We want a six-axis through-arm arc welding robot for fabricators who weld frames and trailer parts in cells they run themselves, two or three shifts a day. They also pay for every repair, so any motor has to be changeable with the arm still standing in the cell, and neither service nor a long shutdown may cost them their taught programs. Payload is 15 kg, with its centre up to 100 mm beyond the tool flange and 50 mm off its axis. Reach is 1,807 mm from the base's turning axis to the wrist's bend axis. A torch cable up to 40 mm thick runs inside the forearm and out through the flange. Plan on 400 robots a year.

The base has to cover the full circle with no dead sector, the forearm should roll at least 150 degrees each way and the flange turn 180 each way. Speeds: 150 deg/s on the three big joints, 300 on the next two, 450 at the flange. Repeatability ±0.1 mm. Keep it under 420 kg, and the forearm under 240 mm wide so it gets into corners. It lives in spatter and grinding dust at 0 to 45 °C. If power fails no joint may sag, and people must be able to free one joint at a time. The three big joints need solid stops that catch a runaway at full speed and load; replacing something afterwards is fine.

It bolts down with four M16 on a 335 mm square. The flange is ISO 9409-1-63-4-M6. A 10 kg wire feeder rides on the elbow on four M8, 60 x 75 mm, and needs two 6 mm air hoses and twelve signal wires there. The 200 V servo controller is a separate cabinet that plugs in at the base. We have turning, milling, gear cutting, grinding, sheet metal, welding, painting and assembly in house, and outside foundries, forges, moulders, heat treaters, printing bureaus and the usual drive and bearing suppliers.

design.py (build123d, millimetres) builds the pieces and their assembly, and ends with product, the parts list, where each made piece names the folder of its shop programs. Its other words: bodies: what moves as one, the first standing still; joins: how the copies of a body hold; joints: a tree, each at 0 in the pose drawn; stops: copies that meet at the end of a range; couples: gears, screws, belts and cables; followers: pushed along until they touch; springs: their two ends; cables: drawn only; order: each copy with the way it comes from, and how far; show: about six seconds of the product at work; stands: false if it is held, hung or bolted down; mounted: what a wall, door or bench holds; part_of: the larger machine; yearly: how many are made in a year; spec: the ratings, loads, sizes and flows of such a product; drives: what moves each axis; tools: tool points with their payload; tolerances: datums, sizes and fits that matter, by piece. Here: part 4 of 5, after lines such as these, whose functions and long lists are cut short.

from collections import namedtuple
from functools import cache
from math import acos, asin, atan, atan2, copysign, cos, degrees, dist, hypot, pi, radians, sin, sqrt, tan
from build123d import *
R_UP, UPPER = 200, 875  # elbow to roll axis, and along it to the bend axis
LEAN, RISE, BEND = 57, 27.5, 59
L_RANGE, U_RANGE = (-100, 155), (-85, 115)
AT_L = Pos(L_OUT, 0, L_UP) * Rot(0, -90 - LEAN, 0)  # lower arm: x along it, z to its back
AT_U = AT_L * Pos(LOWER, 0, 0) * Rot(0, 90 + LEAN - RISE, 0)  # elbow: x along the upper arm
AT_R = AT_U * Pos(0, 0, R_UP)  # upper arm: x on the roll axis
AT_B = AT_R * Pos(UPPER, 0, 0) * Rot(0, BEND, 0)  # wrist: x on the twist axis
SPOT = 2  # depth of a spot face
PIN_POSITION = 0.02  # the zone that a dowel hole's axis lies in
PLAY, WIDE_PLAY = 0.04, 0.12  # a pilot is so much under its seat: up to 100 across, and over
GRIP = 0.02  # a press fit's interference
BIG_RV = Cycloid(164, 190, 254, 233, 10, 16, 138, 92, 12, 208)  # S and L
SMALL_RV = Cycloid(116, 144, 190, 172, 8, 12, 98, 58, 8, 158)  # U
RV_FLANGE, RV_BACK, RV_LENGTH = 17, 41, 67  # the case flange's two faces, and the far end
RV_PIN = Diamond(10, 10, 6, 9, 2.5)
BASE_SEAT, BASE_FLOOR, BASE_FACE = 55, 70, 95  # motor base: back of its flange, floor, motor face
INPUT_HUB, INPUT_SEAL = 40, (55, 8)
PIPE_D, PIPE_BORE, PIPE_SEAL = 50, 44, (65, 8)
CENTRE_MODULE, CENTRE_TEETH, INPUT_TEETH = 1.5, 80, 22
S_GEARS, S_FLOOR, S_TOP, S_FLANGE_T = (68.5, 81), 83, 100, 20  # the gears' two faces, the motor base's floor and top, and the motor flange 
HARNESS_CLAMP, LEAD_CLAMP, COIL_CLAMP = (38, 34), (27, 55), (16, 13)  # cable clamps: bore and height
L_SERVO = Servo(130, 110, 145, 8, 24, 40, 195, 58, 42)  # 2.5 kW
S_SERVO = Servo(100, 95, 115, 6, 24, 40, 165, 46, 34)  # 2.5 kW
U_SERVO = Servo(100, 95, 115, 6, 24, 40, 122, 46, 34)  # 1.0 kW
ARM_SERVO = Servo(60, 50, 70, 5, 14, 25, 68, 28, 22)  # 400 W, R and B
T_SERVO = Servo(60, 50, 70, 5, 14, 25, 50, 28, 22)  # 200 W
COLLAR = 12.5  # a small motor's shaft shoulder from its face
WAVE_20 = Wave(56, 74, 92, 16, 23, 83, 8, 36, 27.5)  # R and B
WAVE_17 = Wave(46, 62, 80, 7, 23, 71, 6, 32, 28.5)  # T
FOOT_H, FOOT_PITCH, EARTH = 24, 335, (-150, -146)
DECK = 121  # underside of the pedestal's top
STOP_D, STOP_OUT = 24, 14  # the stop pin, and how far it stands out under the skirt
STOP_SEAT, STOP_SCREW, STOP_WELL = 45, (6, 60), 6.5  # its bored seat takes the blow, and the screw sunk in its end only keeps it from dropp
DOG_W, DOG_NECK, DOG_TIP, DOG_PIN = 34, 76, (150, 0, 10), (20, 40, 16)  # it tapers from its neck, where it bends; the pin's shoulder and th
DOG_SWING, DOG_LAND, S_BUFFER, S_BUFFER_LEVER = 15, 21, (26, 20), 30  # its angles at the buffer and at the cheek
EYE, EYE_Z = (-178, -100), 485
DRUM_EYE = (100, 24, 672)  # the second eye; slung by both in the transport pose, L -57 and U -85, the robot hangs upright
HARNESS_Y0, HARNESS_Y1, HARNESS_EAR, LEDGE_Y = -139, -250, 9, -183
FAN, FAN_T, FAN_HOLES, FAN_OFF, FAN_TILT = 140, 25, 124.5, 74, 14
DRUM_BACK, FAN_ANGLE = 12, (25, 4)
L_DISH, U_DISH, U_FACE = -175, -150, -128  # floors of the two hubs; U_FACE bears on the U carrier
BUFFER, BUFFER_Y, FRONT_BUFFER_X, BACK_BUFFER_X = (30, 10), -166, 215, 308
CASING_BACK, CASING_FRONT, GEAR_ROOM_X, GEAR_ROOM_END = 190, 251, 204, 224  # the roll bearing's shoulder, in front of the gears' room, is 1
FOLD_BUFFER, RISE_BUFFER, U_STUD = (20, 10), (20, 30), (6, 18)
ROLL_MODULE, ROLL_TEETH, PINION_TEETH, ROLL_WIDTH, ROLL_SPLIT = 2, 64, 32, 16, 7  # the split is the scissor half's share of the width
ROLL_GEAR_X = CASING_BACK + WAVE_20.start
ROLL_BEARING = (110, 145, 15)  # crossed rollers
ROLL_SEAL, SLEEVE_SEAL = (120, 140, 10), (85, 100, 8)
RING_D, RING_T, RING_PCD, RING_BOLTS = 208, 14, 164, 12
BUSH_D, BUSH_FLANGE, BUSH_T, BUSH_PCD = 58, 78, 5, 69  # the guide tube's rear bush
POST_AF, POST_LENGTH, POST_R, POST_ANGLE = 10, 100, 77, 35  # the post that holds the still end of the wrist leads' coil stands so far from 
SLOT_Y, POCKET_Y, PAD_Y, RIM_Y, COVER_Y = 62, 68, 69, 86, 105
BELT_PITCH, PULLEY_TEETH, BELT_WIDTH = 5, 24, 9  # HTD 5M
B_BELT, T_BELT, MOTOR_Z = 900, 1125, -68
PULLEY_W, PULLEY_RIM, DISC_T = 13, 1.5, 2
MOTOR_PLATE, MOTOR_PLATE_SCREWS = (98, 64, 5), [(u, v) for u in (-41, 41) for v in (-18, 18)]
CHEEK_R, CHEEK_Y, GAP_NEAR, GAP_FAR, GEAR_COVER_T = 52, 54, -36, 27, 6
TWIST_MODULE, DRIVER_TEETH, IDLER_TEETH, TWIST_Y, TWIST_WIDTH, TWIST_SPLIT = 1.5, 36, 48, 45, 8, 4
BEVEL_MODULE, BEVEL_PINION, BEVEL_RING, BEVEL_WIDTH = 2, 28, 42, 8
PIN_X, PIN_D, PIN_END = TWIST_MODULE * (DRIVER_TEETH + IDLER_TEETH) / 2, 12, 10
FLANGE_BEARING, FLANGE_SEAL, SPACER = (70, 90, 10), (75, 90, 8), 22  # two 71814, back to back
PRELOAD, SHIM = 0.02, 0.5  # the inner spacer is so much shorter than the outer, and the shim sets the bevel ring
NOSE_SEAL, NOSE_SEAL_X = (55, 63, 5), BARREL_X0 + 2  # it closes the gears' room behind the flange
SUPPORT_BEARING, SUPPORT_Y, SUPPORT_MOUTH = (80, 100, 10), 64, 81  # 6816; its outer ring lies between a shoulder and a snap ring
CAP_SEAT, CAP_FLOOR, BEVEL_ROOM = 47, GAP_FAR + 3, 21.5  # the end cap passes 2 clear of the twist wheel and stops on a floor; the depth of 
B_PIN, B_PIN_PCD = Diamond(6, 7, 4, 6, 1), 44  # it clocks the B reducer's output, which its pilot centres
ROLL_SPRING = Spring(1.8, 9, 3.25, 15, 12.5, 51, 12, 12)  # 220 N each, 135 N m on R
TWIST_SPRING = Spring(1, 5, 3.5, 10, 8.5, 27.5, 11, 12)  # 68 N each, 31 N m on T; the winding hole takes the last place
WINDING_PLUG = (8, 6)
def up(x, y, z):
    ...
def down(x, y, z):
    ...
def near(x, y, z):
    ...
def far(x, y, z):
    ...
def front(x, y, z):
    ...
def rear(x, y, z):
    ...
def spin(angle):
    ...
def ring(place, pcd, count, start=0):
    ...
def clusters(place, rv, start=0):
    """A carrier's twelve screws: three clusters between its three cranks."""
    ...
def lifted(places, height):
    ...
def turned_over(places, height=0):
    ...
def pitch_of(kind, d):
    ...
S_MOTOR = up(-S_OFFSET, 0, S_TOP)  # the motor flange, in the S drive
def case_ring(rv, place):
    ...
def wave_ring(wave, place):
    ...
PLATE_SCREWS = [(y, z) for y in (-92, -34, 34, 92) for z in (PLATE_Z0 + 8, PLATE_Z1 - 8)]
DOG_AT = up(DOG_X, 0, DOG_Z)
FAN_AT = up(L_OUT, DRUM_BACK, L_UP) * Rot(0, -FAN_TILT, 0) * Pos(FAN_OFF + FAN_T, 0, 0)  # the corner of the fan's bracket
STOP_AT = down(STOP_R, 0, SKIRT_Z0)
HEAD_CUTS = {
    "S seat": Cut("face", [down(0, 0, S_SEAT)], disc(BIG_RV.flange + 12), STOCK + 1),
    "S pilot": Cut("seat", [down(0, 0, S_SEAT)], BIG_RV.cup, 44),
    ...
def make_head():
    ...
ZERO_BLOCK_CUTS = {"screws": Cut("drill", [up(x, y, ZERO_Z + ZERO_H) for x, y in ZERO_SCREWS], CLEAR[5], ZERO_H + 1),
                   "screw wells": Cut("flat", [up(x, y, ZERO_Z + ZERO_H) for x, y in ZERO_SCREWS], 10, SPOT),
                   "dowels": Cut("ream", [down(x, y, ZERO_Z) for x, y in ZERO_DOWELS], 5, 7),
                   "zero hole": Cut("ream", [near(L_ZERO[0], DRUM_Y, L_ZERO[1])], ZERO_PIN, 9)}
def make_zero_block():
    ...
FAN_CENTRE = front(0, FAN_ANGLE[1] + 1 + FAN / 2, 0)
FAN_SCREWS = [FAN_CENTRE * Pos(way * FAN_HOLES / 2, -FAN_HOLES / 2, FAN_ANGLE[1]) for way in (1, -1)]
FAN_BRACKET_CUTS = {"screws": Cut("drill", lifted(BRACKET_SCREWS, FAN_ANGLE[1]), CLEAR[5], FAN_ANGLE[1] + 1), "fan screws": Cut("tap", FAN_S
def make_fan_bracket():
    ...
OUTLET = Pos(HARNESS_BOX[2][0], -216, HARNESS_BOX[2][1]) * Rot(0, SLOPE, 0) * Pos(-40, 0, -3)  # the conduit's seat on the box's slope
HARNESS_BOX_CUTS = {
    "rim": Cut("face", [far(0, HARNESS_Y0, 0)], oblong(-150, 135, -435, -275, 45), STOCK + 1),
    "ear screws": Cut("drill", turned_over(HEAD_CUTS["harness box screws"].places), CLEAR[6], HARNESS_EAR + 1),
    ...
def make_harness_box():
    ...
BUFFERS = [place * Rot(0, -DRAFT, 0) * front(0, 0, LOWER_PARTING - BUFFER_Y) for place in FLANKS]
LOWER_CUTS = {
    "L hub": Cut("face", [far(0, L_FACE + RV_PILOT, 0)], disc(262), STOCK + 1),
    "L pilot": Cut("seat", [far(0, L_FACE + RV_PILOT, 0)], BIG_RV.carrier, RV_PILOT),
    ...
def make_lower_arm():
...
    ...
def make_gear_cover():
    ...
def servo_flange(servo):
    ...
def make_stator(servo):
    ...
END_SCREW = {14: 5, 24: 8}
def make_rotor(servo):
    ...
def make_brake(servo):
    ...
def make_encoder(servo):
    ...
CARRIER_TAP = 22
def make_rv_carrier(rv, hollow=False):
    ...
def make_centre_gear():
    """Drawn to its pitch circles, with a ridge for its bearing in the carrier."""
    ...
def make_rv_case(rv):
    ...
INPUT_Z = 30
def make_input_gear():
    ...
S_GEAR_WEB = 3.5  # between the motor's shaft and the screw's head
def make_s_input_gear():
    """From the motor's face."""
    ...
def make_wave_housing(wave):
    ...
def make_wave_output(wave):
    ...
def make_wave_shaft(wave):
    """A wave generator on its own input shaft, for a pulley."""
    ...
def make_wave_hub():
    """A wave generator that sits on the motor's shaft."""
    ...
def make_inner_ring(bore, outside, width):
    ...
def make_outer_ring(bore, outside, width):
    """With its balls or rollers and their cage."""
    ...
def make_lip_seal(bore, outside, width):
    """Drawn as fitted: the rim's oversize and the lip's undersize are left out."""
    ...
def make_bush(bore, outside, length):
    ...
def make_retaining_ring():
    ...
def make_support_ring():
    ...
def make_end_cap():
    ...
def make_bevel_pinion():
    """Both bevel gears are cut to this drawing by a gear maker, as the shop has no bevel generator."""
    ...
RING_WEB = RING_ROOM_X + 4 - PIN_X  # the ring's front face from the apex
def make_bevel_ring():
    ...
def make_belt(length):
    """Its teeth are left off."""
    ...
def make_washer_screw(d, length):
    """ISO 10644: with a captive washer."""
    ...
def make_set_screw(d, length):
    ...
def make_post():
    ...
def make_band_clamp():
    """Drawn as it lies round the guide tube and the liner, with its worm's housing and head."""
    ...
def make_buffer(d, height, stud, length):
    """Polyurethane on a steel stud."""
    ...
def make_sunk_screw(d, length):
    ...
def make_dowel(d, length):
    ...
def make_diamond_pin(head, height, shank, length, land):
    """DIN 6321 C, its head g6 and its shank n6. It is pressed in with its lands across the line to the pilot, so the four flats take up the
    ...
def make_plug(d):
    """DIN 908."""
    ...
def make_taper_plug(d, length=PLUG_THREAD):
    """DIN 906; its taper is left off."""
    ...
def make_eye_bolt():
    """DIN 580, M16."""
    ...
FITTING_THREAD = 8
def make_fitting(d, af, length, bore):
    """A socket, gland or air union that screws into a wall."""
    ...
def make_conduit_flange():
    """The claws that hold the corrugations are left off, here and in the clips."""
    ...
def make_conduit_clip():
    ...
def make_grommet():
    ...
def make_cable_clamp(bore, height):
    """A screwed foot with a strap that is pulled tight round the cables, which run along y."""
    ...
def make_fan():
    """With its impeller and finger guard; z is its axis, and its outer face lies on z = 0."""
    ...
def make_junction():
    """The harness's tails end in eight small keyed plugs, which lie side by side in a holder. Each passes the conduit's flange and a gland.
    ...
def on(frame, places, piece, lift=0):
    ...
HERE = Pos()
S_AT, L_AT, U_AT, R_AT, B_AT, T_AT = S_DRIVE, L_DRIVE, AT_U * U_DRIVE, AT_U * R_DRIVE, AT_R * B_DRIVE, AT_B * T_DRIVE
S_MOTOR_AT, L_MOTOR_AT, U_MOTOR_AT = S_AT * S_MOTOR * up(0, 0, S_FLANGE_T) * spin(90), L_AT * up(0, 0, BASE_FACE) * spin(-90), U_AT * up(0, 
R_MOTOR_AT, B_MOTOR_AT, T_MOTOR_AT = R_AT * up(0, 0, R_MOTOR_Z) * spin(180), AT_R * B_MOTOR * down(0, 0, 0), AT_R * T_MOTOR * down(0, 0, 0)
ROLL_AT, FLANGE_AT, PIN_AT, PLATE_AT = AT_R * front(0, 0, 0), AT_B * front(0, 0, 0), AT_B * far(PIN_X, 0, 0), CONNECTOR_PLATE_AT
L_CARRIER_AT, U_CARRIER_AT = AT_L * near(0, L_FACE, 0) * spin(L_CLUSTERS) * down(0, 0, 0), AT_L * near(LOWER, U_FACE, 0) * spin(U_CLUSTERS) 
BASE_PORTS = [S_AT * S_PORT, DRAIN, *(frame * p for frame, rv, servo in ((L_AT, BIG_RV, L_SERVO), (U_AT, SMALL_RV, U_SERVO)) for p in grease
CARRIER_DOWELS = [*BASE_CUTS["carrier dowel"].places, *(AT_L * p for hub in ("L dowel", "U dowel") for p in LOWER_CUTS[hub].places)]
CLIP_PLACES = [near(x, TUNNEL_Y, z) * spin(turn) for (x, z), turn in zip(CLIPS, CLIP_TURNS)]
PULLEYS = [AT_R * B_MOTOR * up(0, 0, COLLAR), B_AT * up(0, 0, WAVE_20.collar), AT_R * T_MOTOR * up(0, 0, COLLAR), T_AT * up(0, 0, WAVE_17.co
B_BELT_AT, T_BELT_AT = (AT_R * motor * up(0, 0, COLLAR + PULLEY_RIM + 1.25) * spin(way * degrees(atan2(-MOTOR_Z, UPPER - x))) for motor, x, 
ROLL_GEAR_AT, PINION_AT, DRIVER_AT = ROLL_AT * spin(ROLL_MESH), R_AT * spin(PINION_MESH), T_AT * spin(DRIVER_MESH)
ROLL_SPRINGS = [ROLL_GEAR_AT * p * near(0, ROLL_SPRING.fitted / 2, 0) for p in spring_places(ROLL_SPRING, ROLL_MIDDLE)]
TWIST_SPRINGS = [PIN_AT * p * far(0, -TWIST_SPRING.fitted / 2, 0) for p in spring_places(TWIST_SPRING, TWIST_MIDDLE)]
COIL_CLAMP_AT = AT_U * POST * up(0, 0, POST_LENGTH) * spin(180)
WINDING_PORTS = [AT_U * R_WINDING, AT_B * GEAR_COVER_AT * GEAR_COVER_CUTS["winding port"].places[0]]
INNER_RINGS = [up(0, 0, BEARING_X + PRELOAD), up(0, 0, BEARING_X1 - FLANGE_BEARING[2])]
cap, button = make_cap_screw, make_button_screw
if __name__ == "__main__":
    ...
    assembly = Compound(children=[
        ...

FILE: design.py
        *on(HERE, [PLATE_AT * p for p in BASE_UNIONS] + [AT_U * p for p in AIR_UNIONS], make_fitting(12, 14, 14, 6)),  # Air union

        S_AT * make_rv_carrier(BIG_RV, hollow=True),  # S reducer carrier-1
        S_AT * make_rv_case(BIG_RV),  # S reducer case-1
        S_AT * make_centre_gear(),  # S centre gear-1
        S_MOTOR_AT * make_s_input_gear(),  # S input gear-1
        S_MOTOR_AT * down(0, 0, -S_SERVO.reach - S_GEAR_WEB) * cap(8, 20),  # S gear screw-1
        L_CARRIER_AT * make_rv_carrier(BIG_RV),  # L reducer carrier-1
        L_AT * make_rv_case(BIG_RV),  # L reducer case-1
        L_AT * spin(-90) * make_input_gear(),  # L input gear-1
        U_CARRIER_AT * make_rv_carrier(SMALL_RV),  # U reducer carrier-1
        U_AT * make_rv_case(SMALL_RV),  # U reducer case-1
        U_AT * make_input_gear(),  # U input gear-1
        S_AT * make_s_motor_base(),  # S motor base-1
        S_AT * up(0, 0, S_FLOOR) * make_lip_seal(PIPE_D, *PIPE_SEAL),  # Pipe seal-1
        S_AT * S_MOTOR * make_s_motor_flange(),  # S motor flange-1
        *on(S_AT * S_MOTOR, S_FLANGE_CUTS["screws"].places, cap(6, 16)),  # S flange screw
        *on(S_AT, S_BASE_CUTS["flange dowels"].places, make_dowel(5, 12), -6),  # S flange dowel
        L_AT * make_large_motor_base(),  # Large motor base-1
        U_AT * make_small_motor_base(),  # Small motor base-1
        *on(HERE, [S_AT * S_SEAL, *lifted([L_AT, U_AT], BASE_FLOOR)], make_lip_seal(INPUT_HUB, *INPUT_SEAL)),  # Input seal
        *on(HERE, turned_over([L_AT, U_AT], INPUT_Z), cap(8, 40)),  # Input gear screw
        *on(HERE, CARRIER_DOWELS, make_diamond_pin(*RV_PIN)),  # Carrier dowel
        *on(S_AT, case_ring(BIG_RV, down(0, 0, RV_FLANGE)), cap(10, 55)),  # S case screw
        *on(L_AT, case_ring(BIG_RV, down(0, 0, RV_FLANGE)), cap(10, 55)),  # L case screw
        *on(U_AT, case_ring(SMALL_RV, down(0, 0, RV_FLANGE)), cap(8, 55)),  # U case screw
        *on(HERE, clusters(down(0, 0, DECK), BIG_RV), cap(12, 40)),  # S carrier screw
        *on(AT_L, LOWER_CUTS["L screws"].places, cap(12, 50)),  # L carrier screw
        *on(AT_L, LOWER_CUTS["U screws"].places, cap(8, 35)),  # U carrier screw

        S_MOTOR_AT * make_stator(S_SERVO),  # S stator-1
        S_MOTOR_AT * make_rotor(S_SERVO),  # S rotor-1
        S_MOTOR_AT * make_brake(S_SERVO),  # S brake-1
        S_MOTOR_AT * make_encoder(S_SERVO),  # S encoder-1
        L_MOTOR_AT * make_stator(L_SERVO),  # L stator-1
        L_MOTOR_AT * make_rotor(L_SERVO),  # L rotor-1
        L_MOTOR_AT * make_brake(L_SERVO),  # L brake-1
        L_MOTOR_AT * make_encoder(L_SERVO),  # L encoder-1
        U_MOTOR_AT * make_stator(U_SERVO),  # U stator-1
        U_MOTOR_AT * make_rotor(U_SERVO),  # U rotor-1
        U_MOTOR_AT * make_brake(U_SERVO),  # U brake-1
        U_MOTOR_AT * make_encoder(U_SERVO),  # U encoder-1
        *on(HERE, [R_MOTOR_AT, B_MOTOR_AT], make_stator(ARM_SERVO)),  # Wrist stator
        *on(HERE, [R_MOTOR_AT, B_MOTOR_AT], make_rotor(ARM_SERVO)),  # Wrist rotor
        *on(HERE, [R_MOTOR_AT, B_MOTOR_AT], make_brake(ARM_SERVO)),  # Wrist brake
        *on(HERE, [R_MOTOR_AT, B_MOTOR_AT], make_encoder(ARM_SERVO)),  # Wrist encoder
        T_MOTOR_AT * make_stator(T_SERVO),  # T stator-1
        T_MOTOR_AT * make_rotor(T_SERVO),  # T rotor-1
        T_MOTOR_AT * make_brake(T_SERVO),  # T brake-1
        T_MOTOR_AT * make_encoder(T_SERVO),  # T encoder-1
        *on(S_MOTOR_AT, ring(HERE, S_SERVO.pcd, 4, 45), cap(6, 20), servo_flange(S_SERVO)),  # S motor screw
        *on(L_MOTOR_AT, ring(HERE, L_SERVO.pcd, 4, 45), cap(8, 25), servo_flange(L_SERVO)),  # L motor screw
        *on(U_MOTOR_AT, ring(HERE, U_SERVO.pcd, 4, 45), cap(6, 20), servo_flange(U_SERVO)),  # U motor screw
        *on(R_MOTOR_AT, ring(HERE, ARM_SERVO.pcd, 4, 45), cap(5, 16), servo_flange(ARM_SERVO)),  # R motor screw
        *on(B_MOTOR_AT, ring(HERE, ARM_SERVO.pcd, 4, 45), cap(5, 12), servo_flange(ARM_SERVO)),  # B motor screw
        *on(T_MOTOR_AT, ring(HERE, T_SERVO.pcd, 4, 45), cap(5, 12), servo_flange(T_SERVO)),  # T motor screw

        HERE * make_head(),  # Turning head-1
        STOP_AT * make_stop_pin(),  # Stop pin-1
        *on(HERE, [STOP_AT], cap(*STOP_SCREW), STOP_OUT - STOP_WELL),  # Stop screw
        *on(HERE, [up(*EYE, EYE_Z) * spin(-20), far(*DRUM_EYE) * spin(90)], make_eye_bolt()),  # Lifting eye
        *on(HERE, HEAD_CUTS["plugs"].places, make_plug(12)),  # Head plug
        HERE * make_zero_block(),  # Zero block-1
        *on(HERE, ZERO_BLOCK_CUTS["screws"].places, cap(5, 45), -SPOT),  # Block screw
        *on(HERE, HEAD_CUTS["block dowels"].places, make_dowel(5, 12), -6),  # Block dowel
        FAN_AT * make_fan_bracket(),  # Fan bracket-1
        *on(FAN_AT, FAN_BRACKET_CUTS["screws"].places, cap(5, 12)),  # Bracket screw
        FAN_AT * FAN_CENTRE * make_fan(),  # Fan-1
        *on(FAN_AT, turned_over(FAN_SCREWS, -FAN_ANGLE[1] - FAN_T), cap(4, 30)),  # Fan screw
        HERE * make_harness_box(),  # Harness box-1
        *on(HERE, HEAD_CUTS["harness box screws"].places, cap(6, 20), HARNESS_EAR),  # Harness box screw
        OUTLET * make_conduit_flange(),  # Conduit flange-1
        *on(HERE, HARNESS_BOX_CUTS["outlet screws"].places, cap(5, 12), 4),  # Conduit flange screw

        AT_L * make_lower_arm(),  # Lower arm-1
        *on(HERE, [AT_L * p for p in LOWER_CUTS["grease ports"].places] + [AT_U * p for p in R_PORTS] + BASE_PORTS, make_plug(10)),  # Grease plug
        *on(AT_L, CLIP_PLACES, make_conduit_clip()),  # Conduit clip
        *on(AT_L, LOWER_CUTS["clip screws"].places, cap(6, 20)),  # Clip screw
        *on(AT_L, BUFFERS, make_buffer(*BUFFER, 8, 9)),  # L buffer

        AT_U * make_casing(),  # Elbow casing-1
        AT_U * make_elbow_cover(),  # Elbow cover-1
        *on(AT_U, CASING_CUTS["cover screws"].places, cap(6, 70), CASING_BACK - ELBOW_SCREW_X),  # Elbow cover screw
        AT_U * U_STOPS[0] * make_buffer(*FOLD_BUFFER, *U_STUD),  # Fold buffer-1
        AT_U * U_STOPS[1] * make_buffer(*RISE_BUFFER, *U_STUD),  # Rise buffer-1
        *on(AT_U, U_GLANDS, make_fitting(25, 29, 24, 9.5)),  # Cable gland

        AT_U * INLET * make_grommet(),  # Conduit grommet-1
        AT_U * JUNCTION * make_junction(),  # Harness junction-1
        *on(AT_U, CASING_CUTS["junction screws"].places, cap(4, 10), 3),  # Junction screw
        R_AT * make_wave_housing(WAVE_20),  # R reducer housing-1
        PINION_AT * make_wave_output(WAVE_20),  # R flexspline-1
        R_AT * spin(180) * make_wave_hub(),  # R wave generator-1
        R_AT * down(0, 0, 12.5) * cap(5, 12),  # Wave generator screw-1
        R_AT * make_r_motor_base(),  # R motor base-1
        *on(R_AT, R_BASE_CUTS["reducer screws"].places, cap(4, 30)),  # R reducer screw
        PINION_AT * make_roll_pinion(),  # Roll pinion-1
        *on(PINION_AT, PINION_CUTS["screws"].places, cap(5, 20), -5.5),  # Pinion screw
        ROLL_AT * make_roll_shaft(),  # Roll shaft-1
        ROLL_GEAR_AT * make_roll_gear(),  # Roll gear-1
        *on(ROLL_GEAR_AT, ROLL_GEAR_SCREWS, cap(5, 16), -ROLL_GEAR_WELL),  # Roll gear screw
        ROLL_GEAR_AT * spin(ROLL_WIND) * make_roll_scissor(),  # Roll scissor gear-1
        *on(HERE, ROLL_SPRINGS, make_spring(ROLL_SPRING)),  # Roll spring
        ROLL_AT * make_retaining_ring(),  # Retaining ring-1
        ROLL_AT * up(0, 0, ROLL_BACK) * make_inner_ring(*ROLL_BEARING),  # Roll bearing inner-1
        ROLL_AT * up(0, 0, ROLL_BACK) * make_outer_ring(*ROLL_BEARING),  # Roll bearing outer-1
        ROLL_AT * make_bearing_ring(),  # Bearing ring-1
        *on(ROLL_AT, RING_SCREWS, cap(5, 20), -RING_WELL),  # Bearing ring screw
        ROLL_AT * up(0, 0, RING_X1 - ROLL_SEAL[2]) * make_lip_seal(*ROLL_SEAL),  # Roll seal-1
        ROLL_AT * down(0, 0, CASING_BACK + SLEEVE_SEAL[2]) * make_lip_seal(*SLEEVE_SEAL),  # Sleeve seal-1
        *on(HERE, WINDING_PORTS, make_taper_plug(*WINDING_PLUG)),  # Winding plug
        ROLL_AT * make_guide_tube(),  # Guide tube-1
        AT_R * TUBE_SCREW * up(0, 0, TUBE_SCREW_LENGTH) * make_set_screw(5, TUBE_SCREW_LENGTH),  # Tube screw-1
        ROLL_AT * make_lead_liner(),  # Lead liner-1
        ROLL_AT * up(0, 0, LINER_X0 + 5) * make_band_clamp(),  # Band clamp-1
        AT_U * POST * make_post(),  # Coil post-1
        COIL_CLAMP_AT * make_cable_clamp(*COIL_CLAMP),  # Coil clamp-1
        COIL_CLAMP_AT * up(0, 0, 6) * cap(6, 16),  # Coil clamp screw-1
        AT_U * BUSH_AT * make_guide_bush(),  # Guide bush-1
        *on(AT_U * BUSH_AT, BUSH_SCREWS, button(4, 12), BUSH_T),  # Bush screw

        AT_R * make_upper_arm(),  # Upper arm-1
        *on(AT_R, ROOT_SCREWS, cap(6, 25), SHAFT_WEB),  # Root screw
        *on(AT_R, [B_MOTOR, T_MOTOR], make_motor_plate()),  # Motor plate
        *on(AT_R, UPPER_CUTS["B plate screws"].places + UPPER_CUTS["T plate screws"].places, make_washer_screw(5, 14), MOTOR_PLATE[2]),  # Motor plate screw
        *on(HERE, PULLEYS, make_pulley()),  # Pulley
        *on(HERE, PULLEYS, make_pulley_disc(), PULLEY_W),  # Pulley disc
        *on(HERE, PULLEYS, button(5, 12), PULLEY_W + DISC_T),  # Pulley screw
        B_BELT_AT * make_belt(B_BELT),  # B belt-1
        T_BELT_AT * make_belt(T_BELT),  # T belt-1
        B_AT * make_wave_housing(WAVE_20),  # B reducer housing-1
        AT_B * near(0, -CHEEK_Y, 0) * make_wave_output(WAVE_20),  # B flexspline-1
        B_AT * make_wave_shaft(WAVE_20),  # B wave generator-1
        *on(B_AT, wave_ring(WAVE_20, up(0, 0, WAVE_20.end)), cap(4, 14)),  # B reducer screw
        AT_R * make_near_cover(),  # Near belt cover-1
        AT_R * make_far_cover(),  # Far belt cover-1
        *on(AT_R, UPPER_CUTS["near cover screws"].places + UPPER_CUTS["far cover screws"].places, cap(4, 20), COVER_SEAT - RIM_Y),  # Belt cover screw

        AT_B * make_wrist_body(),  # Wrist body-1
        *on(AT_B, B_OUTPUT, make_washer_screw(5, 25)),  # B output screw
        *on(AT_B, WRIST_CUTS["output dowel"].places, make_diamond_pin(*B_PIN)),  # B dowel
        *on(AT_B, WRIST_PORTS, make_taper_plug(WRIST_PLUG)),  # Wrist plug
        AT_B * far(0, CAP_FLOOR, 0) * make_end_cap(),  # End cap-1
        AT_B * GEAR_COVER_AT * make_gear_cover(),  # Gear cover-1
        *on(AT_B, WRIST_CUTS["cover screws"].places, make_sunk_screw(4, 16), GEAR_COVER_T - 0.12),  # Gear cover screw
        *on(AT_B, WRIST_CUTS["cover pins"].places, make_dowel(5, 12), -GEAR_COVER_T),  # Cover dowel
        AT_B * far(0, SUPPORT_Y, 0) * make_inner_ring(*SUPPORT_BEARING),  # Support bearing inner-1
        AT_B * far(0, SUPPORT_Y, 0) * make_outer_ring(*SUPPORT_BEARING),  # Support bearing outer-1
        AT_R * far(UPPER, SUPPORT_Y + SUPPORT_BEARING[2], 0) * make_support_ring(),  # Support ring-1
        T_AT * make_wave_housing(WAVE_17),  # T reducer housing-1
        DRIVER_AT * make_wave_output(WAVE_17),  # T flexspline-1
        T_AT * make_wave_shaft(WAVE_17),  # T wave generator-1
        *on(T_AT, wave_ring(WAVE_17, up(0, 0, WAVE_17.end)), cap(4, 20)),  # T reducer screw
        DRIVER_AT * make_twist_driver(),  # Twist driver gear-1
        *on(DRIVER_AT, DRIVER_CUTS["screws"].places, cap(5, 16)),  # Driver gear screw
        PIN_AT * make_gear_pin(),  # Gear pin-1
        PIN_AT * make_twist_wheel(),  # Twist gear wheel-1
        PIN_AT * spin(TWIST_WIND) * make_twist_scissor(),  # Twist scissor gear-1
        *on(HERE, TWIST_SPRINGS, make_spring(TWIST_SPRING)),  # Twist spring
        PIN_AT * make_bevel_pinion(),  # Bevel pinion-1
        PIN_AT * up(0, 0, 35) * make_bush(PIN_D + PLAY, 18 + GRIP, 16),  # Needle bearing-1
        *on(PIN_AT, [up(0, 0, CHEEK_Y - BEVEL_ROOM), up(0, 0, CHEEK_Y - 1)], make_bush(PIN_D + 0.1, 36, 1)),  # Thrust washer
        FLANGE_AT * up(0, 0, PIN_X) * make_bevel_ring(),  # Bevel ring gear-1
        *on(FLANGE_AT, ring(down(0, 0, PIN_X + RING_WEB), RING_GEAR_PCD, 8), cap(3, 16)),  # Ring gear screw
        FLANGE_AT * make_tool_flange(),  # Tool flange-1
        *on(FLANGE_AT, INNER_RINGS, make_inner_ring(*FLANGE_BEARING)),  # Flange bearing inner
        *on(FLANGE_AT, [up(0, 0, BEARING_X), up(0, 0, BEARING_X1 - FLANGE_BEARING[2])], make_outer_ring(*FLANGE_BEARING)),  # Flange bearing outer
        *on(FLANGE_AT, INNER_RINGS, make_inner_spacer(), PRELOAD - SPACER),  # Inner spacer
        FLANGE_AT * up(0, 0, RING_BACK) * make_bush(FLANGE_BEARING[0] + 0.2, 76, SHIM),  # Bevel shim-1
        FLANGE_AT * up(0, 0, BEARING_X + FLANGE_BEARING[2]) * make_outer_spacer(),  # Outer spacer-1
        FLANGE_AT * make_flange_cap(),  # Flange cap-1
        *on(FLANGE_AT, CAP_SCREWS, cap(5, 16), -5.5),  # Flange cap screw
        FLANGE_AT * up(0, 0, CAP_X1 - FLANGE_SEAL[2]) * make_lip_seal(*FLANGE_SEAL),  # Flange seal-1
        FLANGE_AT * down(0, 0, RING_ROOM_X) * make_lip_seal(*NOSE_SEAL),  # Nose seal-1
    ])


# ================================================================ product
def at(frame, *point):
    return [round(v, 2) for v in (frame * Pos(*point)).position]


def toward(frame, *way):
    return [round(v, 5) for v in (frame * Pos(*way)).position - frame.position]


def many(name, last, first=1):
    return [f"{name}-{k}" for k in range(first, last + 1)]


def one(*names):
    return [f"{name}-1" for name in names]


def thread(d, places, start, end, male=False, kind="tap"):
    return [{"male": male, "d": d, "pitch": pitch_of(kind, d), "from": at(p, 0, 0, start), "to": at(p, 0, 0, end)} for p in places]


LIGHT, DARK, BLACK = "#b7bcb7 paint", "#626d68 paint", "#17171a paint"


def made(name, material, finish):
    return {name: {"folder": name.lower().replace(" ", "_"), "material": material, "finish": finish}}


def unit(what, grams, finish="steel", material="steel", **more):
    return {"bought": what, "grams": grams, "finish": finish, "material": material, **more}


def screws(standard, *names, finish="blackened steel", **more):
    return {name: {"bought": standard, "finish": finish, **more} for name in names}


def servo_pieces(name, servo, watts, grams):
    what = f"AC servomotor 200 V {watts} W, {6000 if servo.flange == 60 else 4500} rpm at most, flange {servo.flange}, with 24 V brake and absolute encoder"
    end = thread(END_SCREW[servo.shaft], [HERE], -servo.reach, 18 - servo.reach)
    return {f"{name} stator": unit(what, round(0.56 * grams), BLACK), f"{name} rotor": unit(what, round(0.22 * grams), threads=end),
            f"{name} brake": unit(what, round(0.18 * grams), BLACK), f"{name} encoder": unit(what, round(0.04 * grams), "black plastic", "PBT-GF30")}


def cycloid_pieces(name, rv, ratio, torques, grams, finish):
    kind, gears = ("hollow cycloidal", "centre pipe, centre gear and input gear") if name == "S" else ("cycloidal", "input gear")
    what = f"{kind} reducer {ratio}:1, {rv.flange} mm, rated {torques[0]} N m, peak {torques[1]} N m, with main bearings, seal, {gears}"
    return {f"{name} reducer carrier": unit(what, round(0.6 * grams), threads=thread(rv.screw, clusters(down(0, 0, 0), rv), 0, -CARRIER_TAP)),
            f"{name} reducer case": unit(what, round(0.4 * grams), finish), f"{name} input gear": unit(what, 230 if name == "S" else 300), **({"S centre gear": unit(what, 1000)} if name == "S" else {})}


def wave_pieces(name, wave, ratio, torques, grams):
    what = f"strain wave reducer unit {ratio}:1, {wave.flange} mm, rated {torques[0]} N m, peak {torques[1]} N m, with output bearing and seal"
    end = {} if name == "R" else {"threads": thread(5, [up(0, 0, wave.collar + COLLAR)], 0, -14)}
    return {f"{name} reducer housing": unit(what, round(0.55 * grams)), f"{name} wave generator": unit(what, round(0.18 * grams), **end),
            f"{name} flexspline": unit(what, round(0.27 * grams), threads=thread(5, ring(down(0, 0, 0), wave.out_pcd, 6), 0, -12))}


def bearing_pieces(name, what, grams):
    return {f"{name} inner": unit(what, round(0.4 * grams)), f"{name} outer": unit(what, round(0.6 * grams))}


def seal(sizes, grams):
    return unit("rotary shaft lip seal {} x {} x {}".format(*sizes), grams, "black rubber", "rubber NBR")


def fitting(what, d, grams, finish, material, length=FITTING_THREAD):
    return unit(what, grams, finish, material, threads=thread(d, [HERE], 0, -length, True, "fine"))


S_RATIO, L_RATIO, U_RATIO, R_RATIO, B_RATIO, T_RATIO = 35, 141, 135, 50, 100, 30  # the reducers
S_TORQUES, L_TORQUES, U_TORQUES = (980, 2450), (1600, 4000), (780, 1960)  # what they bear: rated, and in starting and stopping
R_TORQUES, B_TORQUES, T_TORQUES = (33, 73), (52, 107), (8.8, 16)  # B leaves 46 N m for the load: 15 kg at 120 mm beyond the flange
CENTRE_STAGE, ROLL_STAGE, TWIST_STAGE, BEVEL_STAGE = CENTRE_TEETH / INPUT_TEETH, ROLL_TEETH / PINION_TEETH, IDLER_TEETH / DRIVER_TEETH, BEVEL_RING / BEVEL_PINION

PIECES = {
    **made("Base", "ductile iron", DARK), **made("Cable box", "aluminium A356", DARK), **made("Cable box lid", "steel DC01", DARK),
    **made("Connector plate", "mild steel S235", DARK), **made("Battery board", "FR4", "green"),
    **made("Turning head", "ductile iron", LIGHT), **made("Zero block", "aluminium 6061-T6", LIGHT), **made("Fan bracket", "mild steel S235", BLACK), **made("Harness box", "aluminium A356", LIGHT), **made("Lower arm", "ductile iron", LIGHT),
    **made("S motor base", "cast iron", LIGHT), **made("S motor flange", "aluminium 6061-T6", "aluminium"), **made("Stop dog", "structural steel S355", "blackened steel"),
    **made("Stop pin", "alloy steel 42CrMo4", LIGHT), **made("Large motor base", "cast iron", LIGHT), **made("Small motor base", "cast iron", LIGHT),
    **made("Elbow casing", "aluminium A356", LIGHT), **made("Elbow cover", "aluminium A356", LIGHT), **made("R motor base", "aluminium 6061-T6", "aluminium"),
    **made("Roll pinion", "case-hardening steel 16MnCr5", "steel"), **made("Roll gear", "case-hardening steel 16MnCr5", "steel"),
    **made("Roll shaft", "alloy steel 42CrMo4", "blackened steel"), **made("Bearing ring", "aluminium 6061-T6", LIGHT), **made("Guide tube", "stainless steel 304", "steel"),
    **made("Upper arm", "aluminium A356", LIGHT), **made("Near belt cover", "aluminium A356", LIGHT), **made("Far belt cover", "aluminium A356", LIGHT),
    **made("Motor plate", "mild steel S235", "zinc steel"), **made("Pulley", "aluminium 6061-T6", "aluminium"), **made("Pulley disc", "mild steel S235", "zinc steel"),
    **made("Wrist body", "aluminium A356", LIGHT), **made("Gear cover", "mild steel S235", LIGHT),
    **made("Twist driver gear", "case-hardening steel 16MnCr5", "steel"), **made("Twist gear wheel", "case-hardening steel 16MnCr5", "steel"),
    **made("Tool flange", "alloy steel 42CrMo4", "blackened steel"), **made("Flange cap", "aluminium 6061-T6", LIGHT),
    **made("Inner spacer", "steel C45", "steel"), **made("Outer spacer", "steel C45", "steel"),
    **made("Roll scissor gear", "case-hardening steel 16MnCr5", "steel"), **made("Twist scissor gear", "case-hardening steel 16MnCr5", "steel"),
    **made("Roll spring", "spring steel", "steel"), **made("Twist spring", "spring steel", "steel"),
    **made("Gear pin", "bearing steel 100Cr6", "steel"), **made("Guide bush", "acetal (POM)", "black plastic"), **made("Lead liner", "PA12", "white plastic"),

    **servo_pieces("S", S_SERVO, 2500, 8600), **servo_pieces("L", L_SERVO, 2500, 18000), **servo_pieces("U", U_SERVO, 1000, 6000),
    **servo_pieces("Wrist", ARM_SERVO, 400, 1800), **servo_pieces("T", T_SERVO, 200, 1400),
    **cycloid_pieces("S", BIG_RV, S_RATIO, S_TORQUES, 16000, LIGHT), **cycloid_pieces("L", BIG_RV, L_RATIO, L_TORQUES, 17400, "steel"), **cycloid_pieces("U", SMALL_RV, U_RATIO, U_TORQUES, 9300, "steel"),
    **wave_pieces("R", WAVE_20, R_RATIO, R_TORQUES, 700), **wave_pieces("B", WAVE_20, B_RATIO, B_TORQUES, 700), **wave_pieces("T", WAVE_17, T_RATIO, T_TORQUES, 560),
    **bearing_pieces("Roll bearing", "crossed roller bearing RB11015, 110 x 145 x 15", 750),
    **bearing_pieces("Support bearing", "ball bearing 6816-2RS, 80 x 100 x 10", 150), **bearing_pieces("Flange bearing", "angular contact ball bearing 71814, 70 x 90 x 10", 135),
    "Needle bearing": unit("needle bearing HK1216, 12 x 18 x 16", 12), "Thrust washer": unit("thrust washer 12 x 36, steel with a PTFE and bronze face, chosen from 0.8 to 1.2 thick", 7),
    "Bevel shim": unit("shim ring 70 x 76, chosen from 0.3 to 0.7 thick", 3), "Retaining ring": unit("snap ring for a shaft of 85", 14, material="spring steel", flexible=True),
    "Support ring": unit("snap ring SB 100 for a bore of 100", 29, material="spring steel", flexible=True),
    "S buffer": unit("stop pin M10, steel with a polyurethane sleeve 26 x 20", 32, "#cfd0c6 plastic", threads=thread(10, [HERE], 0, -15, True)),
    "L buffer": unit("polyurethane buffer 30 x 10 on a steel plate, stud M8", 22, "#cfd0c6 plastic", "rubber PU", threads=thread(8, [HERE], 0, -9, True)),
    "Fold buffer": unit("polyurethane buffer 20 x 10, 95 Shore A, on a steel plate, stud M6", 12, "#cfd0c6 plastic", "rubber PU", threads=thread(U_STUD[0], [HERE], 0, -U_STUD[1], True)),
    "Rise buffer": unit("polyurethane buffer 20 x 30, 95 Shore A, on a steel plate, stud M6", 19, "#cfd0c6 plastic", "rubber PU", threads=thread(U_STUD[0], [HERE], 0, -U_STUD[1], True)),
    "Dog pin": unit("shoulder screw ISO 7379 20 x 40, M16", 200, "blackened steel", threads=thread(DOG_PIN[2], [HERE], 0, -22, True)),
    "B output screw": unit("socket cap screw M5 x 25 with captive washer, ISO 10644", 6, "blackened steel", threads=thread(5, [HERE], 0, -24, True)),
    "Motor plate screw": unit("socket cap screw M5 x 14 with captive washer, ISO 10644", 4, "blackened steel", threads=thread(5, [HERE], 0, -13, True)),
    "Bevel pinion": unit("straight bevel gear, module 2, 28 teeth, hardened", 170), "Bevel ring gear": unit("straight bevel gear, module 2, 42 teeth, hardened", 250),
    "B belt": unit(f"toothed belt HTD {B_BELT}-5M-{BELT_WIDTH}", 33, "black rubber", "rubber CR"), "T belt": unit(f"toothed belt HTD {T_BELT}-5M-{BELT_WIDTH}", 41, "black rubber", "rubber CR"),
    "Input seal": seal((INPUT_HUB, *INPUT_SEAL), 14), "Pipe seal": seal((PIPE_D, *PIPE_SEAL), 17), "Roll seal": seal(ROLL_SEAL, 60), "Sleeve seal": seal(SLEEVE_SEAL, 28), "Flange seal": seal(FLANGE_SEAL, 25), "Nose seal": seal(NOSE_SEAL, 6),
    "End cap": unit(f"sealing end cap {CAP_SEAT} x 7", 12, "black rubber", "rubber NBR"),
    "Connector": unit("heavy-duty connector Han-Modular 16 B with three Han CD modules, 9 x 40 A and 12 x 10 A at 830 V, and a Han DD module, 12 x 10 A at 250 V, keyed, with earth contact, housing, lever and hood", 620, "#6f7a82 paint", "aluminium A380"),
    "Signal connector": unit("heavy-duty connector Han 42 DD, size 10 B, 250 V 10 A, keyed, with earth contact, housing, lever and hood", 420, "#6f7a82 paint", "aluminium A380"),
    "User socket": fitting("round socket M16, 12 pins, with cap", 16, 35, "nickel", "brass C360"), "Cable gland": fitting("split cable gland M25 x 1.5, for leads with their plugs on", 25, 20, "black plastic", "PA6"),
    "Air union": fitting("bulkhead push-in union M12 for 6 mm hose", 12, 15, "brass", "brass C360"),
    "Head plug": fitting("screw plug DIN 908 M12 x 1.5", 12, 11, LIGHT, "steel"), "Grease plug": fitting("screw plug DIN 908 M10 x 1", 10, 7, "zinc steel", "steel"),
    "Wrist plug": fitting("taper plug DIN 906 M8 x 1", WRIST_PLUG, 2, "blackened steel", "steel"),
    "Winding plug": fitting("short taper plug M8 x 1, 6 long", WINDING_PLUG[0], 2, "blackened steel", "steel", WINDING_PLUG[1]),
    "Lifting eye": unit("eye bolt DIN 580 M16", 280, LIGHT, threads=thread(16, [HERE], 0, -27, True)),
    "Conduit flange": unit("split flanged fitting for 42 mm conduit", 30, "black plastic", "PA6"),
    "Conduit clip": unit("clip for 42 mm conduit, M6", 25, "black plastic", "PA6", threads=thread(6, [HERE], 0, 14)),
    "Conduit grommet": unit("split grommet for 42 mm corrugated conduit, with locking ribs", 12, "black rubber", "rubber NBR"),
    "Harness clamp": unit(f"screw-mount steel cable clamp with rubber-lined strap, {HARNESS_CLAMP[0]} mm", 36, "zinc steel"),
    "Cable clamp": unit(f"screw-mount cable clamp with strap, {LEAD_CLAMP[0]} mm", 6, "black plastic", "PA6"),
    "Coil clamp": unit(f"screw-mount cable clamp with strap, {COIL_CLAMP[0]} mm", 4, "black plastic", "PA6"),
    "Coil post": unit(f"hexagon spacer M6 x {POST_LENGTH}, male and female", 67, "zinc steel", threads=thread(6, [HERE], 0, -10, True) + thread(6, [HERE], POST_LENGTH, POST_LENGTH - 14)),
    "Band clamp": unit(f"worm-drive band clamp DIN 3017, 50 to 70, {BAND_W} wide", 22, material="stainless steel 304"),
    "Fan": unit("axial fan 24 V 6 W, 140 x 140 x 25, with finger guard", 230, "black plastic", "PBT-GF30"),
    "Harness junction": unit("holder with eight keyed plugs of 12 ways, 250 V 20 A", 110, "black plastic", "PA6"),
    "Battery pack": unit("lithium thionyl chloride primary battery pack 3.6 V 2.4 Ah with fuse, holder, lead and plug", 35, "#27408b plastic", "PP"),
    **screws(f"STANDOFF M3x{STANDOFF}", "Standoff", finish="zinc steel"), **screws("ISO2338 5x12", "Cover dowel", "Block dowel", "S flange dowel", finish="steel"),
    "Carrier dowel": unit("hardened diamond locating pin DIN 6321 C, head 10 g6 x 10, shank 6 n6 x 9", 6), "B dowel": unit("hardened diamond locating pin DIN 6321 C, head 6 g6 x 7, shank 4 n6 x 6", 2),
    "Floor bolt": unit("anchor screw M16 with socket head and captive washers", 130, DARK, hosted=True, threads=thread(16, [HERE], 0, SPOT - FOOT_H, True)),
    **screws("ISO4762 M8x12", "Earth screw", finish="zinc steel"), **screws("ISO4762 M6x16", "Clamp screw", "Coil clamp screw", "S flange screw"),
    **screws("ISO4762 M12x40", "S carrier screw"), **screws("ISO4762 M12x50", "L carrier screw", finish=LIGHT),
    **screws("ISO4762 M10x55", "S case screw", "L case screw", finish=LIGHT), **screws("ISO4762 M8x55", "U case screw"),
    **screws("ISO4762 M8x35", "U carrier screw", finish=LIGHT), **screws("ISO4762 M8x40", "Input gear screw"),
    **screws("ISO4762 M8x25", "L motor screw"), **screws("ISO4762 M8x20", "S gear screw"), **screws("ISO4762 M8x20", "Cable box screw", finish=DARK),
    **screws("ISO4762 M6x70", "Elbow cover screw", finish=LIGHT), **screws("ISO4762 M6x25", "Root screw"),
    **screws("ISO4762 M6x20", "S motor screw", "U motor screw"), **screws("ISO4762 M6x20", "Harness box screw", "Clip screw", finish=LIGHT),
    **screws("ISO4762 M5x20", "Pinion screw"), **screws("ISO4762 M5x20", "Bearing ring screw", finish=LIGHT), **screws(f"ISO4026 M5x{TUBE_SCREW_LENGTH}", "Tube screw"), **screws("ISO7380 M4x12", "Bush screw"),
    **screws("ISO4762 M5x16", "R motor screw", "Roll gear screw", "Driver gear screw"), **screws("ISO4762 M5x16", "Flange cap screw", finish=LIGHT),
    **screws("ISO4762 M5x12", "Plate screw", "Bracket screw", "B motor screw", "T motor screw", "Conduit flange screw", "Wave generator screw"),
    **screws("ISO4762 M5x45", "Block screw"), **screws("ISO4762 M6x60", "Stop screw"), **screws("ISO4762 M4x10", "Junction screw"), **screws("ISO7380 M5x10", "Lid screw", finish=DARK), **screws("ISO7380 M5x12", "Pulley screw"),
    **screws("ISO4762 M4x30", "R reducer screw", "Fan screw"), **screws("ISO4762 M4x20", "T reducer screw"), **screws("ISO4762 M4x20", "Belt cover screw", finish=LIGHT),
    **screws("ISO4762 M4x14", "B reducer screw"), **screws("ISO4762 M4x8", "Connector screw"), **screws("ISO10642 M4x16", "Gear cover screw"),
    **screws("ISO4762 M3x16", "Ring gear screw"), **screws("ISO4762 M3x6", "Board screw", "Battery screw"),
}


def motor_case(name, k=1):
    return [f"{name} {part}-{k}" for part in ("stator", "brake", "encoder")]


BODIES = {
    "base": one("Base", "S reducer carrier"),
    "head": [*one("Turning head", "S reducer case", "L reducer case", "Stop pin", "Stop screw", "Zero block", "Fan bracket", "Fan", "Harness box", "Conduit flange"), *many("Bracket screw", 2), *many("Fan screw", 2), *motor_case("S"), *motor_case("L"),
             *one("S motor base", "S motor flange", "Pipe seal", "Large motor base"), *many("S flange screw", 4), *many("S flange dowel", 2), *many("Input seal", 2),
             *many("S case screw", 16), *many("L case screw", 16), *many("S motor screw", 4), *many("L motor screw", 4),
             *many("Lifting eye", 2), *many("Head plug", 2), *many("Block screw", 2), *many("Block dowel", 2), *many("Harness box screw", 3), *many("Conduit flange screw", 3),
             "Grease plug-5", *many("Grease plug", 8, 7), *many("Cable clamp", 2), "Harness clamp-2", *many("Clamp screw", 4, 2)],
    "dog": one("Stop dog"),
    "lower arm": [*one("Lower arm", "L reducer carrier", "U reducer carrier"), *many("L carrier screw", 12), *many("U carrier screw", 12), *many("Carrier dowel", 3, 2),
                  *many("Grease plug", 2), *many("Conduit clip", 2), *many("Clip screw", 2), *many("L buffer", 2)],
    "elbow": [*one("Elbow casing", "Elbow cover", "U reducer case", "Small motor base", "Harness junction", "R reducer housing", "R motor base", "Roll bearing outer", "Bearing ring", "Roll seal", "Sleeve seal"),
              *motor_case("U"), *motor_case("Wrist"), "Input seal-3", "User socket-2", *many("Air union", 4, 3), *many("Cable gland", 2), *many("Junction screw", 2), *many("U case screw", 12), *many("U motor screw", 4),
              *many("R motor screw", 4), *many("R reducer screw", 8), *many("Elbow cover screw", 4), *many("Bearing ring screw", RING_BOLTS), "Conduit grommet-1", *many("Grease plug", 4, 3), *many("Grease plug", 10, 9),
              *many("Bush screw", 3), *one("Fold buffer", "Rise buffer", "Guide bush", "Winding plug", "Coil post", "Coil clamp", "Coil clamp screw")],
    "upper arm": [*one("Upper arm", "Roll shaft", "Roll gear", "Roll bearing inner", "B belt", "T belt", "B reducer housing", "Near belt cover", "Far belt cover", "Support bearing outer"),
                  *one("Support ring", "Guide tube", "Tube screw", "Lead liner", "Band clamp"),
                  *motor_case("Wrist", 2), *motor_case("T"), *many("Roll gear screw", ROLL_SPRING.count), *many("Root screw", len(ROOT_SCREWS)), *many("Motor plate", 2), *many("Motor plate screw", 8),
                  *many("B motor screw", 4), *many("T motor screw", 4), *many("B reducer screw", 8), *many("Belt cover screw", 20), "Retaining ring-1", *many("Roll spring", ROLL_SPRING.count)],
    "R scissor": one("Roll scissor gear"),
    "wrist": [*one("Wrist body", "B flexspline", "End cap", "Gear cover", "Support bearing inner", "T reducer housing", "Gear pin", "Outer spacer", "Flange cap", "Flange seal", "Nose seal"),
              *many("B output screw", 6), *many("Gear cover screw", 7), *many("Cover dowel", 2), *many("T reducer screw", 6), *many("Thrust washer", 2),
              *many("Flange bearing outer", 2), *many("Flange cap screw", 6), "B dowel-1", *many("Wrist plug", 2), "Winding plug-2"],
    "flange": [*one("Tool flange", "Bevel ring gear", "Bevel shim"), *many("Ring gear screw", 8), *many("Flange bearing inner", 2), *many("Inner spacer", 2)],
    "S centre": one("S centre gear"),
    "S rotor": one("S rotor", "S input gear", "S gear screw"),
    **{f"{axis} rotor": [*one(f"{axis} rotor", f"{axis} input gear"), f"Input gear screw-{k}"] for k, axis in enumerate("LU", 1)},
    "R pinion": [*one("Roll pinion", "R flexspline"), *many("Pinion screw", 6)],
    "R rotor": one("Wrist rotor", "R wave generator", "Wave generator screw"),
    **{body: [shaft, f"Pulley-{k}", f"Pulley disc-{k}", f"Pulley screw-{k}"] for k, (body, shaft) in
       enumerate((("B rotor", "Wrist rotor-2"), ("B input", "B wave generator-1"), ("T rotor", "T rotor-1"), ("T input", "T wave generator-1")), 1)},

    "T driver": [*one("Twist driver gear", "T flexspline"), *many("Driver gear screw", 6)],
    "T bevel": [*one("Twist gear wheel", "Bevel pinion", "Needle bearing"), *many("Twist spring", TWIST_SPRING.count)],
    "T scissor": one("Twist scissor gear"),
}


def hinge(name, on_body, moves, frame, span=None, pose=0):
    joint = {"name": name, "type": "hinge", "on": on_body, "moves": moves, "at": at(frame, 0, 0, 0), "axis": toward(frame, 0, 0, 1)}
    return {**joint, "range": [end - pose for end in span]} if span else joint


JOINTS = [
    hinge("S", "base", "head", S_AT, (-180, 180)),
    hinge("L", "head", "lower arm", L_AT, L_RANGE, -LEAN),
    hinge("U", "lower arm", "elbow", AT_U * near(0, U_FACE, 0), U_RANGE, RISE - LEAN),
    hinge("R", "elbow", "upper arm", AT_R * front(ROLL_BACK, 0, 0), (-175, 175)),
    hinge("B", "upper arm", "wrist", AT_B * near(0, 0, 0), (-45, 180), 90 - BEND),  # its zero points the flange square down
    hinge("T", "wrist", "flange", AT_B * front(BEARING_X, 0, 0), (-200, 200)),
    hinge("dog", "base", "dog", DOG_AT, (-DOG_SWING, DOG_SWING)),
    hinge("R scissor", "upper arm", "R scissor", ROLL_AT * up(0, 0, ROLL_GEAR_X), (-0.5, 0.1)), hinge("T scissor", "T bevel", "T scissor", PIN_AT * up(0, 0, TWIST_TOP), (-0.15, 0.5)),
    hinge("S centre", "head", "S centre", S_AT * up(0, 0, RV_LENGTH)), hinge("S rotor", "head", "S rotor", S_MOTOR_AT), hinge("L rotor", "head", "L rotor", L_MOTOR_AT), hinge("U rotor", "elbow", "U rotor", U_MOTOR_AT),
    hinge("R pinion", "elbow", "R pinion", R_AT), hinge("R rotor", "elbow", "R rotor", R_MOTOR_AT),
    hinge("B input", "upper arm", "B input", PULLEYS[1]), hinge("B rotor", "upper arm", "B rotor", PULLEYS[0]),
    hinge("T bevel", "wrist", "T bevel", PIN_AT * up(0, 0, TWIST_Y)), hinge("T driver", "wrist", "T driver", T_AT),
    hinge("T input", "wrist", "T input", PULLEYS[3]), hinge("T rotor", "upper arm", "T rotor", PULLEYS[2]),
]


def couple(follows, drive, ratio, *between, **more):
    return {"follows": follows, "drive": drive, **({"ratio": ratio} if ratio else {}), "between": list(between), **more}


COUPLES = [
    couple("S centre", "S", S_RATIO, "S centre gear-1", "S reducer carrier-1", unit=True),
    couple("S rotor", "S centre", -CENTRE_STAGE, "S input gear-1", "S centre gear-1", unit=True),
    couple("L rotor", "L", L_RATIO, "L input gear-1", "L reducer carrier-1", unit=True),
    couple("U rotor", "U", U_RATIO, "U input gear-1", "U reducer carrier-1", unit=True),
    couple("R pinion", "R", ROLL_STAGE, "Roll pinion-1", "Roll gear-1"),
    couple("R rotor", "R pinion", -R_RATIO, "R wave generator-1", "R flexspline-1", unit=True),
    couple("B input", "B", -B_RATIO, "B wave generator-1", "B flexspline-1", unit=True),
    couple("B rotor", "B input", None, "Pulley-1", "Pulley-2", belt="B belt-1"),
    couple("T bevel", "T", -BEVEL_STAGE, "Bevel pinion-1", "Bevel ring gear-1"),
    couple("T driver", "T bevel", -TWIST_STAGE, "Twist driver gear-1", "Twist gear wheel-1"),
    couple("T input", "T driver", -T_RATIO, "T wave generator-1", "T flexspline-1", unit=True),
    couple("T rotor", "T input", None, "Pulley-3", "Pulley-4", belt="T belt-1"),
]
FOLLOWERS = [{"joint": "dog", "between": one("Stop dog", "Stop pin"), "pushed": True},
             {"joint": "R scissor", "between": one("Roll scissor gear", "Roll pinion"), "toward": -1},
             {"joint": "T scissor", "between": one("Twist scissor gear", "Twist driver gear"), "toward": 1}]
STOPS = [{"joint": "dog", "at": way * DOG_SWING, "between": ["Stop dog-1", f"S buffer-{k}"]} for k, way in enumerate((-1, 1), 1)]
SPRINGS = [{"copy": f"{name} spring-{k}", "from": [wheel, at(place, 0, 0, 0)], "to": [scissor, at(place, 0, 0, spring.fitted)]}
           for name, spring, places, wheel, scissor in (("Roll", ROLL_SPRING, ROLL_SPRINGS, "upper arm", "R scissor"), ("Twist", TWIST_SPRING, TWIST_SPRINGS, "T bevel", "T scissor"))
           for k, place in enumerate(places, 1)]


def drive(joint, motor, k, torques, gain, speed, **more):
    """torques: rated and peak N m; gain is the ratio that follows them times its efficiency."""
    rated, peak = (round(torque * gain) for torque in torques)
    return {"joint": joint, "by": [f"{motor} stator-{k}", f"{motor} rotor-{k}"], "rated": rated, "peak": peak, "speed": speed, "brake": True, **more}


DRIVES = [  # S, L and U from their motors; the wrist's motors give more than their reducers bear, and the amplifiers hold them to that
    drive("S", "S", 1, (8, 22.5), 0.85 * S_RATIO * CENTRE_STAGE, 195), drive("L", "L", 1, (12, 30), 0.85 * L_RATIO, 170), drive("U", "U", 1, (4.8, 13), 0.85 * U_RATIO, 175),
    drive("R", "Wrist", 1, R_TORQUES, 0.92 * ROLL_STAGE, 340), drive("B", "Wrist", 2, B_TORQUES, 1, 340),
    drive("T", "T", 1, T_TORQUES, 0.93 * TWIST_STAGE * BEVEL_STAGE, 520, **{"with": "B"}),
]

# Screws are of grade 12.9 and set with thread locker, and the faces round a grease room get a liquid gasket; neither is drawn or listed
# Every gear room is greased in at one plug and out at another, on its other side.
JOINS = [
    *[[s, "Connector plate-1", "press"] for s in many("Standoff", 4)],  # self-clinching, drawn without their knurl
    ["Input seal-1", "S motor flange-1", "press"], ["Pipe seal-1", "S motor base-1", "press"], ["Input seal-2", "Large motor base-1", "press"], ["Input seal-3", "Small motor base-1", "press"],
    ["Roll seal-1", "Bearing ring-1", "press"], ["Sleeve seal-1", "Elbow casing-1", "press"], ["Conduit grommet-1", "Elbow cover-1", "press"],
    ["Flange seal-1", "Flange cap-1", "press"], ["Nose seal-1", "Wrist body-1", "press"], ["End cap-1", "Wrist body-1", "press"],
    ["Support bearing outer-1", "Upper arm-1", "press"],  # the T reducer slides in its inner ring, and so comes out alone
    ["Roll bearing outer-1", "Elbow casing-1", "press"], ["Band clamp-1", "Guide tube-1", "clamp"], ["Band clamp-1", "Lead liner-1", "clamp"],
    ["Gear pin-1", "Wrist body-1", "press"],
    *[[pin, seat, "press"] for pins, seat in ((many("Cover dowel", 2) + one("B dowel"), "Wrist body-1"), (one("Carrier dowel"), "Base-1"), (many("Carrier dowel", 3, 2), "Lower arm-1"),
                                              (many("Block dowel", 2), "Turning head-1"), (many("S flange dowel", 2), "S motor base-1")) for pin in pins],  # the round ones, m6 in H7, are drawn at their nominal size
    ["Needle bearing-1", "Bevel pinion-1", "press"], ["Twist gear wheel-1", "Bevel pinion-1", "press"],
]


def put(copies, frame=None, travel=60, way=1):
    """The copies come along the frame's z (way 1) or from the other side (way -1)."""
    copies = [copies] if isinstance(copies, str) else copies
    return {"put": copies, "from": toward(frame, 0, 0, way), "travel": travel} if frame is not None else {"put": copies}


def group(name, *steps):
    return {"group": name, "steps": list(steps)}


def motor(name, k=1):
    return [*motor_case(name, k), f"{name} rotor-{k}"]


def main_drive(axis, k, base, frame):
    return group(f"{axis} drive", put(base), put(f"Input seal-{k}", frame, 50, -1), put(many("Grease plug", 4 + 2 * k, 3 + 2 * k), frame, 20),
                 put(one(f"{axis} reducer case", f"{axis} reducer carrier"), frame, 70, -1))


def main_motor(axis, screw, frame, travel=130):
    """A motor goes in and out with its input gear, and leaves the joint together."""
    return [group(f"{axis} motor", put(motor(axis)), put(f"{axis} input gear-1", frame, 50, -1), put(screw, frame, 50, -1)),
            put(f"@{axis} motor", frame, travel), put(many(f"{axis} motor screw", 4), frame, travel - 40)]


def wave_unit(axis):
    return one(f"{axis} reducer housing", f"{axis} flexspline", f"{axis} wave generator")


def belt_drive(axis, k, servo, frame):
    """k: 1 for B, 2 for T."""
    pulleys = lambda name: many(name, 2 * k, 2 * k - 1)
    return [group(f"{axis} motor", put(f"Motor plate-{k}"), put(servo, frame, 40, -1), put(many(f"{axis} motor screw", 4), frame, 30, -1)),
            put(f"@{axis} motor", frame, 150), put(many("Motor plate screw", 4 * k, 4 * k - 3), frame, 30), put(pulleys("Pulley"), frame, 30), put(f"{axis} belt-1", frame, 30),
            put(pulleys("Pulley disc"), frame, 20), put(pulleys("Pulley screw"), frame, 25)]


def in_position(*places):
    return {"features": [{"at": at(place, 0, 0, -3), "size": "H7", "position": PIN_POSITION} for place in places]}


# Pieces that meet on two round pins have their pin holes reamed in one set-up, to a close position, and gauged.
TOLERANCES = {"Wrist body": in_position(*WRIST_CUTS["cover pins"].places, *WRIST_CUTS["pin"].places), "Gear cover": in_position(*GEAR_COVER_CUTS["dowel"].places, *GEAR_COVER_CUTS["pin"].places),
              "S motor base": in_position(*S_BASE_CUTS["flange dowels"].places), "S motor flange": in_position(*S_FLANGE_CUTS["dowels"].places),
              "Turning head": in_position(*HEAD_CUTS["block dowels"].places), "Zero block": in_position(*ZERO_BLOCK_CUTS["dowels"].places)}

BACK, NEAR_SIDE, FAR_SIDE = rear(0, 0, 0), near(0, 0, 0), far(0, 0, 0)
ORDER = [
    put("Base-1"), put("Harness clamp-1", HERE, 100, -1), put("Clamp screw-1", HERE, 100, -1), put(["Earth screw-1", *many("S buffer", 2), "Stop dog-1", "Carrier dowel-1"], HERE, 40), put("Dog pin-1", HERE, 70),
    put("Grease plug-6", FAR_SIDE, 20), put("Cable box-1", HERE, 80), put(many("Cable box screw", 2), HERE, 30),
    group("connector plate", put("Connector plate-1"), put(many("Standoff", 4), BACK, 20), put("Battery board-1", BACK, 20, -1), put(many("Board screw", 4), BACK, 15, -1),
          put("Battery pack-1", BACK, 30, -1), put(many("Battery screw", 2), BACK, 35, -1), put(one("Connector", "Signal connector"), BACK, 30), put(many("Connector screw", 8), BACK, 20),
          put(["User socket-1", *many("Air union", 2)], BACK, 20)),
    put("@connector plate", BACK), put(many("Plate screw", len(PLATE_SCREWS)), BACK, 25),
    group("S drive", put("S motor base-1"), put("Pipe seal-1", HERE, 60, -1), put(["Grease plug-5", *many("S flange dowel", 2)], HERE, 20),
          put(one("S reducer case", "S reducer carrier", "S centre gear"), HERE, 80, -1)),
    group("head", put("Turning head-1"), put("@S drive", HERE, 260, -1), put(many("S case screw", 16), HERE, 70, -1), put("Stop pin-1", HERE, 65, -1), put("Stop screw-1", HERE, 75, -1),
          put(["Lifting eye-1", *many("Block dowel", 2)], HERE, 35), put("Lifting eye-2", FAR_SIDE, 35), put("Zero block-1", HERE, 20), put(many("Block screw", 2), HERE, 55), put(many("Head plug", 2), NEAR_SIDE, 20)),
    put("@head", HERE, 130), put(many("S carrier screw", 12), HERE, 60, -1), put(many("Floor bolt", 4), HERE, 55),
    group("S motor flange", put("S motor flange-1"), put("Input seal-1", HERE, 20)), put("@S motor flange", HERE, 360), put(many("S flange screw", 4), HERE, 360), *main_motor("S", "S gear screw-1", S_AT, 400),
    put("Cable clamp-1", HERE, 20), put("Clamp screw-2", HERE, 25), put("Cable clamp-2", NEAR_SIDE, 20), put("Clamp screw-3", NEAR_SIDE, 25),
    put("Harness clamp-2", FAR_SIDE, 20), put("Clamp screw-4", FAR_SIDE, 60),
    main_drive("L", 2, "Large motor base-1", L_AT), put("@L drive", NEAR_SIDE, 120), put(many("L case screw", 16), NEAR_SIDE, 70), *main_motor("L", "Input gear screw-1", L_AT),
    group("fan", put("Fan bracket-1"), put("Fan-1", FAN_AT * FAN_CENTRE, 20, -1), put(many("Fan screw", 2), FAN_AT * FAN_CENTRE, 40, -1)),
    put("@fan", FAR_SIDE, 20), put(many("Bracket screw", 2), FAR_SIDE, 30),
    put("Harness box-1", NEAR_SIDE), put(many("Harness box screw", 3), NEAR_SIDE, 30), put("Conduit flange-1", OUTLET, 20), put(many("Conduit flange screw", 3), OUTLET, 20),
    group("lower arm", put("Lower arm-1"), {"put": ["Conduit clip-1"], "path": [toward(AT_L, 0, -3, 0), toward(AT_L, -49, 0, 0), toward(AT_L, 0, -100, 0)]},
          {"put": ["Conduit clip-2"], "path": [toward(AT_L, 0, -1, 0), toward(AT_L, 57, 0, 0), toward(AT_L, 0, -100, 0)]}, put(many("Clip screw", 2), FAR_SIDE, 30), put(many("Grease plug", 2), NEAR_SIDE, 30),
          put(many("Carrier dowel", 3, 2), FAR_SIDE, 20), *(put(f"L buffer-{k}", AT_L * place, 20) for k, place in enumerate(BUFFERS, 1))),
    put("@lower arm", NEAR_SIDE, 130), put(many("L carrier screw", 12), NEAR_SIDE, 70),
    main_drive("U", 3, "Small motor base-1", U_AT),
    group("roll shaft", put("Roll shaft-1"), put(one("Roll bearing inner", "Roll bearing outer"), ROLL_AT, 70, -1), put("Roll gear-1", ROLL_AT, 55, -1), put(many("Roll gear screw", ROLL_SPRING.count), ROLL_AT, 65, -1),
          put(many("Roll spring", ROLL_SPRING.count), ROLL_AT, 40, -1), put("Roll scissor gear-1", ROLL_AT, 35, -1), put("Retaining ring-1", ROLL_AT, 30, -1)),
    group("bearing ring", put("Bearing ring-1"), put("Roll seal-1", ROLL_AT, 20)),
    group("R drive", put("R motor base-1"), put(motor("Wrist"), R_AT, 40), put(many("R motor screw", 4), R_AT, 25), put(wave_unit("R"), R_AT, 30, -1),
          put("Wave generator screw-1", R_AT, 35, -1), put("Roll pinion-1", R_AT, 20, -1), put(many("Pinion screw", 6), R_AT, 30, -1)),
